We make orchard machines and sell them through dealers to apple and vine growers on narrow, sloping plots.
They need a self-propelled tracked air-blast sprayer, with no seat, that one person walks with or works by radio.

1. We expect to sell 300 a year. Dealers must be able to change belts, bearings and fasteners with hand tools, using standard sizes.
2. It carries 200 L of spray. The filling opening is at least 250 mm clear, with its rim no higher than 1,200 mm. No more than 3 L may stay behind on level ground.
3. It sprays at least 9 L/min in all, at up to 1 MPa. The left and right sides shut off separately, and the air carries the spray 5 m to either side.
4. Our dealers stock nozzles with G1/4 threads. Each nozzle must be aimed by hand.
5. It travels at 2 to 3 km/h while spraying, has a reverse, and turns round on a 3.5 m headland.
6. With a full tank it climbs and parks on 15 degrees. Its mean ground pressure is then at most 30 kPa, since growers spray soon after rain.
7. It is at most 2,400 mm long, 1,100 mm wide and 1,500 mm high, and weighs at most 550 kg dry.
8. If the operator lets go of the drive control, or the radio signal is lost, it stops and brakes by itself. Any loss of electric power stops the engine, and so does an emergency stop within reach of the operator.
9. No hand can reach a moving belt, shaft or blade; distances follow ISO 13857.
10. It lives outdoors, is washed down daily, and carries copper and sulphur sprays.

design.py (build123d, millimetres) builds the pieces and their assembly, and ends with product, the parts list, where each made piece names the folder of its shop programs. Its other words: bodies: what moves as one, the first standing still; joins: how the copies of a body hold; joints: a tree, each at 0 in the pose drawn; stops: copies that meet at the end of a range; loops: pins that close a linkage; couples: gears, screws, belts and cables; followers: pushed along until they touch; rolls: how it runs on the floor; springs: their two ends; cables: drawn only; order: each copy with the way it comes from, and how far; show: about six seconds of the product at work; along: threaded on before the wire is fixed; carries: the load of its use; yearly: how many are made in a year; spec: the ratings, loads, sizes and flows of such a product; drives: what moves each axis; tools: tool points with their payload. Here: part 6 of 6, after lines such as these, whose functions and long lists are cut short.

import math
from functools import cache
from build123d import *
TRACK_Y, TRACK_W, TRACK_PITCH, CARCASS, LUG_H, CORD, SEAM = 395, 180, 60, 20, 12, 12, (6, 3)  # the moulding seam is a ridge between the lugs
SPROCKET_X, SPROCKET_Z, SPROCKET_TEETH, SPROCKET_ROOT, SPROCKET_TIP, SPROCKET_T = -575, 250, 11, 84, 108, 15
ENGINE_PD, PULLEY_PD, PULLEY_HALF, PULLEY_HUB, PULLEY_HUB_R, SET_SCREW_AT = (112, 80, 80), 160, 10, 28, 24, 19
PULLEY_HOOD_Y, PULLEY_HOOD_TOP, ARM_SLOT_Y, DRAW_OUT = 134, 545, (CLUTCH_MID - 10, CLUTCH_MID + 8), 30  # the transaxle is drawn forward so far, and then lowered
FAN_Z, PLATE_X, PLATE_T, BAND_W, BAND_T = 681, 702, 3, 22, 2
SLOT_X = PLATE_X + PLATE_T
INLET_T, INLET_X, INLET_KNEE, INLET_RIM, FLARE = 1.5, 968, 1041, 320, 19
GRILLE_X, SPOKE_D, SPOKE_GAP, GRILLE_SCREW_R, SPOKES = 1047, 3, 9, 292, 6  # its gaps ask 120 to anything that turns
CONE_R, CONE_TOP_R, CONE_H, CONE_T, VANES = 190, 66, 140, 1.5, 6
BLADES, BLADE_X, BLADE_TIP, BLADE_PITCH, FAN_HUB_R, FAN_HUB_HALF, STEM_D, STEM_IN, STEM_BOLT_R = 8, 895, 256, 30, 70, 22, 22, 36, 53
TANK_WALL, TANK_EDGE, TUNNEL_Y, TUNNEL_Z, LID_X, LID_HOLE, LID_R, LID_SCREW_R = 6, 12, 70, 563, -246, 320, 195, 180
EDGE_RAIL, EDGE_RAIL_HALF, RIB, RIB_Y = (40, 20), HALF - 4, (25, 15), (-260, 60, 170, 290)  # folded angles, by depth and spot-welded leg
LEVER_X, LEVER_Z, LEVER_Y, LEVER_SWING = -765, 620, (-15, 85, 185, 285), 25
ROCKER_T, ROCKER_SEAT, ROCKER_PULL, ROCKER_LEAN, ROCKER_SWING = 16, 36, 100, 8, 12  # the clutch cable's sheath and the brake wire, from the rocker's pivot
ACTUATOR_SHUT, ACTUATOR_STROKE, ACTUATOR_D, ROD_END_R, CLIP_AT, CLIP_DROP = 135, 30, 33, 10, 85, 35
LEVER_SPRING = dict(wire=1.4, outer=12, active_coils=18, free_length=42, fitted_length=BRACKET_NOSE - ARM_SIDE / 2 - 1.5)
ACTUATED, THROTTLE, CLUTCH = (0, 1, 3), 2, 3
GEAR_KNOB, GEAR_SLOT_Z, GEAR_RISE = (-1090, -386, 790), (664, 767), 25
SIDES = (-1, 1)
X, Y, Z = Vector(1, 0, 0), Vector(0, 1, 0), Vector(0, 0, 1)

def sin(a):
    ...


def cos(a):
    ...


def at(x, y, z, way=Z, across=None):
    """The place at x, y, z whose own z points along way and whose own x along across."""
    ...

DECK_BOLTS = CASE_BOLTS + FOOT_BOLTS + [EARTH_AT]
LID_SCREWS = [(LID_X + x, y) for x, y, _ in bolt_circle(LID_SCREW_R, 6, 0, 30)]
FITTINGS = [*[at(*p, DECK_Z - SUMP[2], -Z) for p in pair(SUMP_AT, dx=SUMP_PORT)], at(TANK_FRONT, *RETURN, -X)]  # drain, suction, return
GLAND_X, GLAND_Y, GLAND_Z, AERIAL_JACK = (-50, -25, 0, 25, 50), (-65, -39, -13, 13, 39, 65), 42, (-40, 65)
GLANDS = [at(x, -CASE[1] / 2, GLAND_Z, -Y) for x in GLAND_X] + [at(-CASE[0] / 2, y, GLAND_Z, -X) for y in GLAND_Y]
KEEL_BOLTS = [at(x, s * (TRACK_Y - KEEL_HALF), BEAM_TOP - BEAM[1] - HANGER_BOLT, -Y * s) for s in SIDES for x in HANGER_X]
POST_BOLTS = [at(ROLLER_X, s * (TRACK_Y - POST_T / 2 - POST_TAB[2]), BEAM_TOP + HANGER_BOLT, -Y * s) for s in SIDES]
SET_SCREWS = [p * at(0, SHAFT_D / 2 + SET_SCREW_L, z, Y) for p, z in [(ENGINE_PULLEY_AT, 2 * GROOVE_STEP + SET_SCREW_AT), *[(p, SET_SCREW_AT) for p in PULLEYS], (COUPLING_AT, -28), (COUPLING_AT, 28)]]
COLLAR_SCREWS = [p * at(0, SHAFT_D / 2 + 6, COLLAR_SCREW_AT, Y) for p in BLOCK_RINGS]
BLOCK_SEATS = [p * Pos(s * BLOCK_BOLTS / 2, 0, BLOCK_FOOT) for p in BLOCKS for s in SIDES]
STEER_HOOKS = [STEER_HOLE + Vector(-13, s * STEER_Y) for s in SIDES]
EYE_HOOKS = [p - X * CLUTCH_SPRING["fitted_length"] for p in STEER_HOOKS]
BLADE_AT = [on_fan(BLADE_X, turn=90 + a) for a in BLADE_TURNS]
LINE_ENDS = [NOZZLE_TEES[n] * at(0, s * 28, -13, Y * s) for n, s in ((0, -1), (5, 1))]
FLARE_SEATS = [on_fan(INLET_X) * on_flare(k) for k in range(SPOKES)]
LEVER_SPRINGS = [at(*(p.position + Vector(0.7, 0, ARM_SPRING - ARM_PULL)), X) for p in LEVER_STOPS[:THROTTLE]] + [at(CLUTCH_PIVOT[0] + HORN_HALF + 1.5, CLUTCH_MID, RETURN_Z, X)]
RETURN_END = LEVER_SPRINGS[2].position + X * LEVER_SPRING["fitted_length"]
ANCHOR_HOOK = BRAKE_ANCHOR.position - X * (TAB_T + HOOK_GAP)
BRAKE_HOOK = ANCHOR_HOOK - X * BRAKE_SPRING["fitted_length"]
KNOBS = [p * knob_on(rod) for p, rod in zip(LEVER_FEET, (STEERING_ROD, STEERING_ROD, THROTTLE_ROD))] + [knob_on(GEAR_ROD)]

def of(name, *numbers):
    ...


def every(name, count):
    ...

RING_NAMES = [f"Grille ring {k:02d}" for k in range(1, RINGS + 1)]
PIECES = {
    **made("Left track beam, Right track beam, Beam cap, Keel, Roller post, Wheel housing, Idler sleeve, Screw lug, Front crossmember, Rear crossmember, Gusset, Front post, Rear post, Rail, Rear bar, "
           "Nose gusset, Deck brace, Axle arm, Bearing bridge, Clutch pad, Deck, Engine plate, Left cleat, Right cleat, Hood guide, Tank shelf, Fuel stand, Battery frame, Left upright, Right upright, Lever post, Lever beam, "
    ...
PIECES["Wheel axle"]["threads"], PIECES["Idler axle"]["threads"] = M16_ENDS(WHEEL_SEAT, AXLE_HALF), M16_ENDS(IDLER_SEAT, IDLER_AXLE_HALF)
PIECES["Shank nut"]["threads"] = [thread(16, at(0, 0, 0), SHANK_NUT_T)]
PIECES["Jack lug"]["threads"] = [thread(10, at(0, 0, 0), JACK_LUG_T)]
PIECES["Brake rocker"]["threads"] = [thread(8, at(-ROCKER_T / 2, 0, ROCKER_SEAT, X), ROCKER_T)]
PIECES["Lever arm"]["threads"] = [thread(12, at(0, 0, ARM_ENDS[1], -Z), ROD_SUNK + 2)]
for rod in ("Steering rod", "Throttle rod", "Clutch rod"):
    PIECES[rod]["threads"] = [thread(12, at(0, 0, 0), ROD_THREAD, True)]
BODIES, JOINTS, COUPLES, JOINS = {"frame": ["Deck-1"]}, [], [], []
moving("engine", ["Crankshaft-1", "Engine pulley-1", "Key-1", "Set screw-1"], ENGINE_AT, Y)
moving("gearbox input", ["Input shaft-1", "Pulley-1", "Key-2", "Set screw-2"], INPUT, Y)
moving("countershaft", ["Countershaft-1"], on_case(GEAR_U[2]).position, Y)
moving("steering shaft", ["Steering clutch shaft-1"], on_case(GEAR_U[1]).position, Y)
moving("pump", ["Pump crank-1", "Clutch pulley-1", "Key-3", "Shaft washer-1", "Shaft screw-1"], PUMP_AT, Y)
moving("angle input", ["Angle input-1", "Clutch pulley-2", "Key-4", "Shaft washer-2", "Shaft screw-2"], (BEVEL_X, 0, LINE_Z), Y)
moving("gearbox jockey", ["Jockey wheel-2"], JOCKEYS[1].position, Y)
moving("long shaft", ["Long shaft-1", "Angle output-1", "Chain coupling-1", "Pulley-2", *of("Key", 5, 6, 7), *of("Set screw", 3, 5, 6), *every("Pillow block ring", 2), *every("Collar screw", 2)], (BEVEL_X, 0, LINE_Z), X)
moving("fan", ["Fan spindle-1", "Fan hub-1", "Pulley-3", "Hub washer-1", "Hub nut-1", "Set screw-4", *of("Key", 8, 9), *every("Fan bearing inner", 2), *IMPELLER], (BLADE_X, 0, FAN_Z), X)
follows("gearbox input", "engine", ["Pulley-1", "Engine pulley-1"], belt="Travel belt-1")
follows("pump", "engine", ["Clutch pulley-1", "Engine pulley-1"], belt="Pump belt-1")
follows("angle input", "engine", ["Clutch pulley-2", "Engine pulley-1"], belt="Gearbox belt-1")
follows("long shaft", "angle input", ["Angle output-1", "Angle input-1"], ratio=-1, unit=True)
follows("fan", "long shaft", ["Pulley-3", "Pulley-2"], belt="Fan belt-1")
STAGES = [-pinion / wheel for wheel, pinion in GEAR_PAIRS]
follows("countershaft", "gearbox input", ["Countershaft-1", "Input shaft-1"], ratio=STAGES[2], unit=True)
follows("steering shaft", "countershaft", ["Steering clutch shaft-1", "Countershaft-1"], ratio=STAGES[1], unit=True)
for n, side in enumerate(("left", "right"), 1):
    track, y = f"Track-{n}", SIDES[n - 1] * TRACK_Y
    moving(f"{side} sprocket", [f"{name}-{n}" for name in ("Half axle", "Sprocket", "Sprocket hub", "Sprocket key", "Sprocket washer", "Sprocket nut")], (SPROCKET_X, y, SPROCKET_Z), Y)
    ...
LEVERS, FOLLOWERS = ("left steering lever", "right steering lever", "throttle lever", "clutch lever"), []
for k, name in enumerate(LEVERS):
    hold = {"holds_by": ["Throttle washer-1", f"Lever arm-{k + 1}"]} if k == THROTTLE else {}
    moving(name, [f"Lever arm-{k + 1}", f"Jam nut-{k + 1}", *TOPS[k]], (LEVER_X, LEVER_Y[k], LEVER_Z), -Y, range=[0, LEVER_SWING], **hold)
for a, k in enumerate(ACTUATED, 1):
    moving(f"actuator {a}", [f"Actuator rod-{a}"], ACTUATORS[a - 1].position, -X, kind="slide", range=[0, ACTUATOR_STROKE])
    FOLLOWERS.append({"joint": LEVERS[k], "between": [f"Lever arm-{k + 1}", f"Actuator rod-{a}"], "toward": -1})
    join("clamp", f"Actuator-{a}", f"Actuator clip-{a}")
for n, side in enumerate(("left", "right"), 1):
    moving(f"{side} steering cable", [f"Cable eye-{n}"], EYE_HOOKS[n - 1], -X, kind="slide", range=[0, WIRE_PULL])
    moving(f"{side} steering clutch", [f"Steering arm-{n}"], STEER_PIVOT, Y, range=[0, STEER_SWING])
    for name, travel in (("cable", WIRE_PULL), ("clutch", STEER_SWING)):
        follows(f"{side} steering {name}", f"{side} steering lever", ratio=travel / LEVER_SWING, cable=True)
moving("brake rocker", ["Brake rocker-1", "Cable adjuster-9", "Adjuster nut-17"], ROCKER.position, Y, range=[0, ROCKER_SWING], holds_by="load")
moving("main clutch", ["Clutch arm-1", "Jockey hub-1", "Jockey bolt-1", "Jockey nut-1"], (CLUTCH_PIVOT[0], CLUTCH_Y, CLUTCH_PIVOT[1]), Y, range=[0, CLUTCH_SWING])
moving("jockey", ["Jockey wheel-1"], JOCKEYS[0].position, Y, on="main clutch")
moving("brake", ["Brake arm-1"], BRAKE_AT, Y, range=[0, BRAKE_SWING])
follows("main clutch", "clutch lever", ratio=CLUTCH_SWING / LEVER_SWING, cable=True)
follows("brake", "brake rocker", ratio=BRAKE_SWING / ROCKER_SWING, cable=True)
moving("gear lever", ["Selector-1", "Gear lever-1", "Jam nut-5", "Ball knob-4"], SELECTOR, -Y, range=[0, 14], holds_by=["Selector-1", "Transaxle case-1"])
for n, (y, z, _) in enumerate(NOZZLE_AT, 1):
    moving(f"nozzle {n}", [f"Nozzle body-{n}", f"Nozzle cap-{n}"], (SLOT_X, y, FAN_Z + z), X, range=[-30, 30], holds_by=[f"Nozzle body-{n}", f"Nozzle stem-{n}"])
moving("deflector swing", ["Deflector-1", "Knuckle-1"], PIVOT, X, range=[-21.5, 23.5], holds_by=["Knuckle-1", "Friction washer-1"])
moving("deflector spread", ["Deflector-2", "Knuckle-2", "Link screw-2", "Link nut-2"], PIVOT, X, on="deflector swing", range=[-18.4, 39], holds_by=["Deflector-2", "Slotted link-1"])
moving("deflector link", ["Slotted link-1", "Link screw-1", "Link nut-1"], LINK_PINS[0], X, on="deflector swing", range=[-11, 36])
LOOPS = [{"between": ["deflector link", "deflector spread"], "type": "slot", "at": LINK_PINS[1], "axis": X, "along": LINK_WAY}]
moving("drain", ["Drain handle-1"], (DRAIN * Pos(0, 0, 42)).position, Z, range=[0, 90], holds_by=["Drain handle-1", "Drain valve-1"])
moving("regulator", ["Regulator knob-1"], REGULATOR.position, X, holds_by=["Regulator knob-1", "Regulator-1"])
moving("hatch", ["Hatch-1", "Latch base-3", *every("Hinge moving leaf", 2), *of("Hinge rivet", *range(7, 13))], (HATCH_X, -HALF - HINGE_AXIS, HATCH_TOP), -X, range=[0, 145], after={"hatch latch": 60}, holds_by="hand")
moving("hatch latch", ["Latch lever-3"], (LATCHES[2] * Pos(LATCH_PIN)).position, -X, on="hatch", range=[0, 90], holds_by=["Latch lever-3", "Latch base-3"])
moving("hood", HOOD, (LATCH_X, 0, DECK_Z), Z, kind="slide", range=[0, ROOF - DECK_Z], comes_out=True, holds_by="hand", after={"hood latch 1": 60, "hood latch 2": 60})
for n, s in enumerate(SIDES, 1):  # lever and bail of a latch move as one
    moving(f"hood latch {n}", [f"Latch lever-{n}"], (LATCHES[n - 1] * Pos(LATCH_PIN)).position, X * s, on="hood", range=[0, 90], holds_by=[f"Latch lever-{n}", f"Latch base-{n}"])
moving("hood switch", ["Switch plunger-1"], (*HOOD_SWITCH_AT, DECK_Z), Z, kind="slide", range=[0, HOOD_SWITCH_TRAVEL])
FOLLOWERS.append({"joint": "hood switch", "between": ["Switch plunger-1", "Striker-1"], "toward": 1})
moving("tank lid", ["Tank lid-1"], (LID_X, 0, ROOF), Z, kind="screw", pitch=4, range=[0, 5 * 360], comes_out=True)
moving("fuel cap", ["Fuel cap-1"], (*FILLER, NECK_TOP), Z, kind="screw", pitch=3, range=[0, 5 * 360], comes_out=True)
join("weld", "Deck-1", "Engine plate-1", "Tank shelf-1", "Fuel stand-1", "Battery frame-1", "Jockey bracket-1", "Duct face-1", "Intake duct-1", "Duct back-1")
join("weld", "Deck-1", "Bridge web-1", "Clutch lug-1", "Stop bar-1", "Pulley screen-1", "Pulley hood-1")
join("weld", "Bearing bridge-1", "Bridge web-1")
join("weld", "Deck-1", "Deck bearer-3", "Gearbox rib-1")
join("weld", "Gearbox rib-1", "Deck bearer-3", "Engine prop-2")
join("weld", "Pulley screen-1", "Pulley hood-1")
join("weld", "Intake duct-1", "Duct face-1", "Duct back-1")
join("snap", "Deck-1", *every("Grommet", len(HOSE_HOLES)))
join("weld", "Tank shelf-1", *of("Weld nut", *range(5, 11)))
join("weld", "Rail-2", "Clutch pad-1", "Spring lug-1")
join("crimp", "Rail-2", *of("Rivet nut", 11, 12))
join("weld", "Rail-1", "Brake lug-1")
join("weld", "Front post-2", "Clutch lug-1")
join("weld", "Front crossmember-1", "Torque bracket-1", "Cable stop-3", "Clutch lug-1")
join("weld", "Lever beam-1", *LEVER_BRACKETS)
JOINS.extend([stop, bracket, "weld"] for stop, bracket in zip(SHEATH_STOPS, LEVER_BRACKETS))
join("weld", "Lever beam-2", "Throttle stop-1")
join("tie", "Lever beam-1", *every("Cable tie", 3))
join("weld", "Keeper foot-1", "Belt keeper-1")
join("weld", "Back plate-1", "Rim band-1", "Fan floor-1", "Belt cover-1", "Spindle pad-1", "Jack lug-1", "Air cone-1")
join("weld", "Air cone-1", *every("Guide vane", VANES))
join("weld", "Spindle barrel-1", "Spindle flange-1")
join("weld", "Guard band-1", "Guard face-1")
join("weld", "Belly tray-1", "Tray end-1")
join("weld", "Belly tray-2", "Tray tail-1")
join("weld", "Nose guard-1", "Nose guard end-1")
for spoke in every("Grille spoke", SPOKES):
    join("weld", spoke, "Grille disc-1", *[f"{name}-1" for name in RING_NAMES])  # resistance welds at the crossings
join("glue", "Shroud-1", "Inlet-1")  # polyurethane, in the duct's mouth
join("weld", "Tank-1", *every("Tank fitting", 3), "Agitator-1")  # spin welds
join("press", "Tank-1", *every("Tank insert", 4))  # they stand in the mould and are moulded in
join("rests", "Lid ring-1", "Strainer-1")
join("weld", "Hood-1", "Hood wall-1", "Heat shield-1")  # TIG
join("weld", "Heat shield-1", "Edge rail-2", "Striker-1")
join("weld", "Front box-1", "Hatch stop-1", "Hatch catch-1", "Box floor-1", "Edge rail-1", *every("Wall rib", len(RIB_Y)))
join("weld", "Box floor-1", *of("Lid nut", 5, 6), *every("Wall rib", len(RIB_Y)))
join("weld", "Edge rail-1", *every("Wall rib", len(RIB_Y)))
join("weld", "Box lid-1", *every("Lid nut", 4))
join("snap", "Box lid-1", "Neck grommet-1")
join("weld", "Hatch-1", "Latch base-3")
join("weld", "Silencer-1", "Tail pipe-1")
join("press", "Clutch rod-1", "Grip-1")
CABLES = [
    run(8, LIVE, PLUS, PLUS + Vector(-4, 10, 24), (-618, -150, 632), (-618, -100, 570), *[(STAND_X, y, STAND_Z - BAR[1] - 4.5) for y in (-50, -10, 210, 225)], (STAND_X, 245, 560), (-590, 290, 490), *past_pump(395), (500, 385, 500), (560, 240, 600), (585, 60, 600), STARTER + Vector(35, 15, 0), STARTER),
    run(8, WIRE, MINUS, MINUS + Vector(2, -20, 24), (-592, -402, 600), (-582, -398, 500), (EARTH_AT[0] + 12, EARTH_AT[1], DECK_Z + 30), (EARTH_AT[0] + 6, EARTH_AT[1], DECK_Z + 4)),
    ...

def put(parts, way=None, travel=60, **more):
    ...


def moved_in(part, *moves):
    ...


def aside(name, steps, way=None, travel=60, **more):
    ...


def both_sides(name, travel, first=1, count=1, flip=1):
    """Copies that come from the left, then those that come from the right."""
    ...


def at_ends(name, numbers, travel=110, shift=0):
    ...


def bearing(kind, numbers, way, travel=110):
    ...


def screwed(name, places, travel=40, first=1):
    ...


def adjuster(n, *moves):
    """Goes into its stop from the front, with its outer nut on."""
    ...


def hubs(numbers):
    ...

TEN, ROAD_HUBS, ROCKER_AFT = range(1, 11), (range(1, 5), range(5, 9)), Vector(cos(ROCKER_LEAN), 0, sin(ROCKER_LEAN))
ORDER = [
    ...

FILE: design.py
    # wheels: each keel and roller post is fitted out on a bench, and bolted on
    *[step for n, s in enumerate(SIDES, 1) for step in (
        *aside(f"keel {n}", [put(f"Keel-{2 * n - 1}"), put(of("Wheel housing", *ROAD_HUBS[n - 1]), Y, 80), put(f"Keel-{2 * n}", Y, 30), *hubs(ROAD_HUBS[n - 1]), *at_ends("Road wheel", ROAD_HUBS[n - 1])], -Z, 100),
        *aside(f"roller {n}", [put(f"Roller post-{n}"), put(f"Wheel housing-{8 + n}", Y * s, 80), *hubs([8 + n])], path=[Y * s * 200]))],
    *screwed("Keel bolt", KEEL_BOLTS, 110), *screwed("Post bolt", POST_BOLTS, 110), *both_sides("Keel nut", 110, count=3), *both_sides("Keel nut", 110, 7), *at_ends("Top roller", (9, 10), shift=16), *at_ends("Axle nut", TEN, 40), *at_ends("Nut cap", TEN, 40),
    *[put(of("Tension nut", k, k + 4), Z) for k in (3, 4, 1, 2)], put(every("Tension screw", 2), X, 420),
    *[step for n in (1, 2) for step in (
        *aside(f"fork {n}", [put(f"Fork shank-{n}"), put(f"Shank nut-{n}", -X), put(f"Fork base-{n}", X), put(of("Fork arm", 2 * n - 1, 2 * n), X), put(of("Fork rib", *range(4 * n - 3, 4 * n + 1)), X, 150)], X, 220),
        *aside(f"idler {n}", [put(f"Idler-{n}"), *bearing("Wheel", [20 + 2 * n], Y), put(f"Idler axle-{n}", -Y, 120), *bearing("Wheel", [19 + 2 * n], -Y), *at_ends("Wheel seal", [10 + n]), *at_ends("Idler spacer", [n])], X, 150),
        *at_ends("Idler washer", [n], 40), *at_ends("Axle nut", [10 + n], 40))],
    # clutch, transaxle, brake and sprockets
    *[step for n in (1, 2, 3, 4, 7, 8) for step in adjuster(n, -X * 150)], moved_in(of("Adjuster nut", 2, 4, 6, 8, 14, 16), X * 16, Z * 300), moved_in(every("Cable eye", 2), X * 44, Z * 60, -X * 250),
    *adjuster(5, -X * 520), moved_in("Adjuster nut-10", X * 50, -Z * 350),
    *aside("clutch", [put("Clutch arm-1"), put(["Jockey hub-1", "Jockey wheel-1"], -Y), put("Jockey bolt-1", -Y), put("Jockey nut-1", Y, 20)], path=[-Y * 3, Z * 115, X * 640, Z * 300]),
    put("Clutch shim-1", -Y, 15), put("Clutch pivot-1", -Y, 30), put("Lever spring-3", -Z, 350),
    *aside("transaxle", [put(["Transaxle case-1", "Steering clutch shaft-1", "Countershaft-1", "Input shaft-1", "Selector-1", "Brake arm-1", *every("Half axle", 2), *every("Steering arm", 2)]),
                         put("Key-2", Z, 20), put("Pulley-1", Y), *screwed("Set screw", SET_SCREWS[1:2], 18, 2)], path=[-X * DRAW_OUT, -Z * 450]),
    put(every("Axle cap", 2), -X, 40), put(every("Cap bolt", 4), -X, 70), moved_in("Torque bolt-1", -Y * 35, X * 70, -Z * 400), put(every("Sprocket key", 2), X, 20),
    *adjuster(6, -X * 250), moved_in("Adjuster nut-12", X * 16, -Z * 320), moved_in("Brake spring-1", Z * 30, X * 260, -Z * 350), moved_in(every("Clutch spring", 2), -X, -Z * 14, -X * 10, -Z * 350),
    *[step for n, s in enumerate(SIDES, 1) for step in aside(f"sprocket {n}", [put(f"Sprocket hub-{n}"), put(f"Sprocket-{n}", Y * s, 80)], Y * s, 120)],
    *both_sides("Sprocket washer", 40), *both_sides("Sprocket nut", 40),
    # fan shaft, engine and pump
    *aside("angle gearbox", [put(["Angle gearbox-1", "Angle input-1", "Angle output-1"]), put(of("Key", 4, 5), Z, 15), put(["Clutch coil-2", "Clutch pulley-2"], Y),
                             put(of("Coil bolt", 3, 4), -Y, 20), put("Shaft washer-2", Y, 20), put("Shaft screw-2", Y, 25)], -Z, 250),
    put(every("Gearbox bolt", 4), Z, 30), put(["Jockey hub-2", "Jockey wheel-2"], Z, 150), put("Jockey bolt-2", -Y), put("Jockey nut-2", Y, 20),
    put(["Engine-1", "Engine cowl-1", "Air cleaner-1", "Silencer-1", "Crankshaft-1"], Z, 300), put(every("Foot washer", 4), -Z, 20), put(every("Engine bolt", 4), -Z, 35),
    put("Key-1", Z, 20), put("Engine pulley-1", Y, 110), *screwed("Set screw", SET_SCREWS[:1], 18),
    *aside("pump", [put(["Pump-1", "Pump head-1", "Pump crank-1"]), put("Key-3", Z, 20), put(["Clutch coil-1", "Clutch pulley-1"], -Y), put(of("Coil bolt", 1, 2), Y, 16), put("Shaft washer-1", -Y, 20), put("Shaft screw-1", -Y, 25)], Z, 450),
    put(of("Foot washer", 5, 6, 7, 8), -Z, 20), put(every("Pump bolt", 4), -Z, 35), put("Tail pipe-1", Y, 50),
    *aside("long shaft", [put("Long shaft-1"), put(["Pillow block-1", "Pillow block ring-1"], -X, 120), put(["Pillow block-2", "Pillow block ring-2"], X, 140), put(of("Key", 6, 7), Z, 20),
                          put("Chain coupling-1", -X), put("Pulley-2", X), *screwed("Set screw", SET_SCREWS[2:3], 18, 3), *screwed("Collar screw", COLLAR_SCREWS, 10)], X, 560),
    *screwed("Set screw", SET_SCREWS[4:], 18, 5),
    *screwed("Block washer", BLOCK_SEATS, 20), *screwed("Block bolt", BLOCK_SEATS, 35),
    # the fan unit, on a bench
    *aside("fan unit", [
        put("Back plate-1"), put("Rim band-1", -X), put("Fan floor-1", -Z), put(["Spindle pad-1", "Belt cover-1", "Jack lug-1"], -X), put("Air cone-1", X, 160), put(every("Guide vane", VANES), X, 80),
        *aside("spindle", [put("Spindle barrel-1"), put("Spindle flange-1", -X), *bearing("Fan", [2], X), put("Fan spindle-1", -X, 300), *bearing("Fan", [1], -X)], -X, 300),
        put(every("Flange bolt", 4), -X, 30), moved_in("Key-8", Z * 20, -X * 80), put("Key-9", Z, 20), put("Pulley-3", -X), *screwed("Set screw", SET_SCREWS[3:4], 18, 4),
        *[step for n in TEN for step in aside(f"tee {n}", [put(f"Nozzle tee-{n}"), put(f"Nozzle gasket-{n}", X, 20)], -X, 40)], *screwed("Blanking cap", LINE_ENDS, 20),
        *[put([f"Nozzle stem-{n}", f"Nozzle body-{n}", f"Nozzle cap-{n}"], X, 30) for n in TEN], put(every("Hose saddle", 4), -X, 40), *[put(screw, X, 16) for screw in every("Saddle screw", 8)], put(every("Saddle nut", 8), -X, 30),
        put(every("Plug washer", 2), X, 20), put(every("Plug bolt", 2), X, 30), put(every("Plug nut", 2), -X, 30), put(every("Spacer rod", 5), X, 30), put(every("Rod bolt", 5), -X, 30)], X, 150),
    put("Jack washer-1", Z, 20), put("Jack screw-1", Z, 125), put(every("Plate washer", 4), X, 20), put(every("Plate bolt", 4), X, 30), put(every("Plate nut", 4), -X, 20),
    put("Friction washer-1", X, 100), *aside("left deflector", [put("Deflector-1"), put("Knuckle-1", -Z, 30)], X, 110), put("Friction washer-2", X),
    *aside("right deflector", [put("Deflector-2"), put("Knuckle-2", -Z, 30)], X, 110), put("Friction washer-3", X),
    put("Shroud-1", X, 250), put(every("Shroud washer", 5), X, 20), put(every("Shroud screw", 5), X, 30),
    *aside("impeller", [put("Fan hub-1"), *screwed("Fan blade", [p * at(0, 0, 0, X) for p in BLADE_AT], 50), put(every("Blade bolt", BLADES), X), put(every("Blade nut", BLADES), -X, 20)], X, 200),
    put("Hub washer-1", X, 40), put("Hub nut-1", X, 40), put("Inlet-1", X, 60),
    *aside("grille", [put("Grille disc-1"), put(every("Grille spoke", SPOKES), -X, 40), put([f"{name}-1" for name in RING_NAMES], -X, 30)], X, 60),
    *screwed("Grille washer", FLARE_SEATS, 20), *screwed("Grille screw", FLARE_SEATS, 25), *screwed("Grille nut", [p * Rot(180, 0, 0) for p in FLARE_SEATS], 15),
    put("Slotted link-1", X, 30), put(every("Link screw", 2), X, 20), *[moved_in(f"Link nut-{n}", -X * 15, Y * s * 200) for n, s in enumerate(SIDES, 1)],
    *[put(f"{name} belt-1", in_place="wound") for name in ("Gearbox", "Travel", "Pump", "Fan")],  # endless belts, laid slack over the overhung pulleys
    *aside("keeper", [put("Keeper foot-1"), put("Belt keeper-1", Z)], path=[X * 110, Z * 250]), moved_in(every("Keeper bolt", 2), Z * 25, X * 120, Z * 400), put(every("Keeper nut", 2), -Z, 15),
    *aside("guard", [put("Guard band-1"), put("Guard face-1", X)], -Z, 280), *[moved_in(f"Guard bolt-{n}", -Y * s * 22, -X * 21, -Z * 380) for n, s in enumerate(SIDES, 1)],
    *aside("nose guard", [put("Nose guard-1"), put("Nose guard end-1", -X)], path=[-Z * 5, -X * 520]), put(of("Guard bolt", 11, 12), -Z, 25),
    # tank and plumbing
    *aside("tank", [put("Tank-1"), put(every("Tank insert", 4), -Z, 30), *screwed("Tank fitting", FITTINGS, 20), put("Agitator-1", X, 90), put("Lid ring-1", Z), put(every("Ring screw", 6), Z, 25),
                    *[moved_in(f"Ring {name}-{k}", -Z * 25, Vector(LID_X - x, -y) / 2, Z * 80) for name in ("washer", "nut") for k, (x, y) in enumerate(LID_SCREWS, 1)]], path=[Z * 90, X * 60, Z * 400]),
    put(every("Tank washer", 4), -Z, 20), put(every("Tank bolt", 4), -Z, 25), put(["Suction filter-1", "Section valves-1"], Z), put(every("Foot bolt", 4), Z, 20),
    put(["Hood switch-1", "Switch plunger-1"], Z, 30), put("Switch nut-1", -Z, 20),
    put("Valve plate-1", -Y), put(every("Valve plate screw", 2), -Y, 20), put(["Drain valve-1", "Drain handle-1"], Y, 60), put("Drain spout-1", -Y, 30),
    # controls
    put("Battery-1", Z, 400), put("Battery bar-1", Z, 250), put(every("Battery rod", 2), Z, 210), put(of("Battery nut", 1, 2), Z, 20), moved_in("Battery nut-3", -Z * 25, -Y * 80), put("Battery nut-4", -Z, 20),
    put("Fuel tank-1", Z), put(every("Fuel tank bolt", 2), Z, 20), put(every("Fuel tank nut", 2), -Z, 12), put("Water trap-1", -Z, 40), put("Trap nut-1", Z, 25),
    *aside("control case", [put("Control case-1"), *screwed("Gland", GLANDS[:len(GLAND_X)], 20), put("Relay board-1", Z, 70), put(every("Board screw", 4), Z), put("Case lid-1", Z), put(every("Case lid screw", 4), Z, 20)], path=[Z * 35, Y * 300]),
    put("Earth washer-1", Z, 20), put("Earth bolt-1", Z, 20), put(every("Case bolt", 2), Z, 80), *screwed("Gland", GLANDS[len(GLAND_X):], 20, len(GLAND_X) + 1),
    *[moved_in(f"Deck nut-{k}", -Z * 25, Y * math.copysign(280, y)) for k, (_, y) in enumerate(DECK_BOLTS, 1)], *[put(tie, in_place="tied") for tie in every("Cable tie", 3)],
    *aside("front tray", [put("Belly tray-1"), put("Tray end-1", -X)], -Z, 400), *aside("rear tray", [put("Belly tray-2"), put("Tray tail-1", X)], -Z, 400), put(of("Guard bolt", *range(3, 11)), -Z, 25),
    *[put(f"Track-{n}", in_place="wound") for n in (1, 2)],  # endless tracks, levered on with the idlers drawn in
    moved_in(of("Pivot washer", 1, 3, 5, 7), Y * 5, Z * 300), put("Throttle washer-1", Y, 20), moved_in(every("Lever arm", 4), -X * 20, Z * 250),
    *aside("rocker", [put("Brake rocker-1"), *aside("adjuster 9", [put("Cable adjuster-9"), put("Adjuster nut-17", ROCKER_AFT, 30)], -ROCKER_AFT, 30)], Y, 120),
    moved_in(of("Pivot washer", 2, 4, 6, 8), Y * 5, Z * 300), put("Throttle washer-2", Y, 20),
    moved_in(of("Lever pivot", 1, 2), Y * 40, Z * 300), put("Throttle bolt-1", Y, 57), moved_in(of("Lever pivot", 3, 4), Y * 40, Z * 300),
    *[put(part, -Y, 25) for part in ("Disc spring-1", "Disc spring-2", "Disc washer-1", "Throttle nut-1")], put(every("Lever spring", 2), Z, 250),
    *[step for a in (1, 2, 3) for step in aside(f"actuator unit {a}", [put([f"Actuator-{a}", f"Actuator rod-{a}"]), put(f"Actuator clip-{a}", -X, 80)], Z, 140)],
    put(every("Actuator pin", 3), Y, 35), put(every("Clip bolt", 3), -Y, 15), put(every("Jam nut", 4), Z, 20), put("Jam nut-5", -X, 20),
    put([*every("Steering rod", 2), "Throttle rod-1", "Clutch rod-1"], Z, 40), put("Gear lever-1", -X, 45), *screwed("Ball knob", KNOBS[:3], 30), put("Grip-1", Y, 90),
    # covers
    *aside("front box", [put("Front box-1"), put("Box floor-1", -Z), put("Edge rail-1", Z), put(every("Wall rib", len(RIB_Y)), X), put(of("Lid nut", 5, 6), Z, 20),
                         put("Hatch stop-1", Y, 20), put("Hatch catch-1", -Y, 20), put("Hatch-1", -Y, 20), *[put([f"Hinge fixed leaf-{n}", f"Hinge moving leaf-{n}"], -Y, 20) for n in (1, 2)],
                         put(every("Hinge rivet", 12), -Y, 10), put(["Latch base-3", "Latch lever-3"], -Y, 30), put(["Stop button-1", "Key switch-1", *every("Selector switch", 3), "Aerial-1"], -X),
                         put([*every("Contact block", 5), "Aerial nut-1"], X), put(["Regulator-1", "Regulator knob-1"], X), put(["Regulator nut-1", "Gauge-1"], -X)],
           path=[Vector(-cos(GEAR_RISE), 0, sin(GEAR_RISE)) * 85, -X * 520]),
    *aside("box lid", [put("Box lid-1"), *both_sides("Lid nut", 20, count=2, flip=-1), put("Neck grommet-1", Z, 20)], path=[Z * 42, -X * 480]),
    put("Skirt-1", Y), put(of("Cover screw", 1, 2, 11, 12), -Y, 20), put(of("Cover screw", *range(3, 11), 13, 14), Y, 20), put(of("Cover screw", 15, 16), -Z, 20),
    *screwed("Ball knob", KNOBS[3:], 30, 4), put("Fuel cap-1", Z, 30), put("Strainer-1", Z, 200), put("Tank lid-1", Z, 40),
    *aside("hood", [put("Hood-1"), put("Hood wall-1", X), put("Heat shield-1", -X, 120), put("Edge rail-2", -X, 120), put("Striker-1", -Z, 620), put(every("Hood stiffener", 4), -Z, 400), *both_sides("Hood screw", 20, count=4)], Z, 700),
    *[put([f"Latch base-{n}", f"Latch lever-{n}"], Y * s, 30) for n, s in enumerate(SIDES, 1)],
]

ENGINE_TORQUE, ENGINE_PEAK, ENGINE_SPEED = 22.5, 26, 3600 * 6
TRAVEL_RATIO, SHOW_TURNS = PULLEY_PD / ENGINE_PD[1] / abs(math.prod(STAGES)), 60
BELT_TAUT = 18  # of the clutch actuator's stroke

product = {
    "name": "Tracked orchard air-blast sprayer",
    "yearly": 300,
    "pieces": PIECES,
    "bodies": BODIES,
    "joins": JOINS,
    "joints": JOINTS,
    "loops": LOOPS,
    "couples": COUPLES,
    "followers": FOLLOWERS,
    "stops": [{"joint": "main clutch", "at": 0, "between": ["Clutch arm-1", "Clutch lug-1"]}, {"joint": "hatch", "at": 0, "between": ["Hatch-1", "Hatch stop-1"]}],
    "springs": [*[{"copy": f"Clutch spring-{k + 1}", "from": [f"{side} steering cable", EYE_HOOKS[k]], "to": [f"{side} steering clutch", STEER_HOOKS[k]]} for k, side in enumerate(("left", "right"))],
                {"copy": "Brake spring-1", "from": ["brake", BRAKE_HOOK], "to": ["frame", ANCHOR_HOOK]},
                {"copy": "Lever spring-3", "from": ["main clutch", LEVER_SPRINGS[2].position], "to": ["frame", RETURN_END]},
                *[{"copy": f"Lever spring-{k + 1}", "from": ["frame", p.position], "to": [LEVERS[k], p.position + X * LEVER_SPRING["fitted_length"]]} for k, p in enumerate(LEVER_SPRINGS[:THROTTLE])]],
    "rolls": {"along": [-1, 0, 0], "wheels": []},  # it rolls on its tracks, and no wheel touches the ground
    # 3600 rpm / 54 on 11 teeth of 60 mm gives 2.64 km/h; the fan turns at 2520 rpm and the pump at 1800.
    "drives": [{"joint": "engine", "by": ["Engine-1", "Crankshaft-1"], "rated": ENGINE_TORQUE, "peak": ENGINE_PEAK, "speed": ENGINE_SPEED},
               *[{"joint": f"actuator {a}", "by": [f"Actuator-{a}", f"Actuator rod-{a}"], "rated": 400, "peak": 500, "speed": 30, "brake": True} for a in (1, 2, 3)]],
    "tools": [{"on": "Tank-1", "at": [LID_X, -40, 720], "payload_kg": 200}],
    "carries": [{"on": ["Tank-1"], "newtons": 2000}],
    "cables": CABLES,
    "order": ORDER,
    "show": [{"move": {"nozzle 1": -20, "nozzle 2": -20, "nozzle 6": 20, "nozzle 7": 20, "deflector swing": 12, "deflector spread": -10}, "seconds": 0.8},
             {"move": {"throttle lever": LEVER_SWING, "actuator 3": BELT_TAUT}, "seconds": 0.6}, {"move": {"actuator 3": ACTUATOR_STROKE, "brake rocker": ROCKER_SWING}, "seconds": 0.4},
             {"move": {"engine": SHOW_TURNS * 360, "roll": round(SHOW_TURNS / TRAVEL_RATIO * SPROCKET_TEETH * TRACK_PITCH)}, "seconds": 4, "steady": True},
             *[{"move": {f"actuator {a}": stroke}, "seconds": 1} for a in (1, 2) for stroke in (ACTUATOR_STROKE, 0)],
             {"move": {"actuator 3": BELT_TAUT, "brake rocker": 0}, "seconds": 0.4}, {"move": {"actuator 3": 0, "throttle lever": 0}, "seconds": 0.6}],
    "spec": {"grams": 400000, "volts": 12,
             "loads": [{"in": "Tank-1", "bar": 0.07}],  # the tank is vented and bears only its head of water
             "flows": [{"of": "air", "in": [INLET_KNEE - 20, 0, FAN_Z + 150], "out": [SLOT_X + 40, -340, FAN_Z + 45], "bore": 40}]},
}
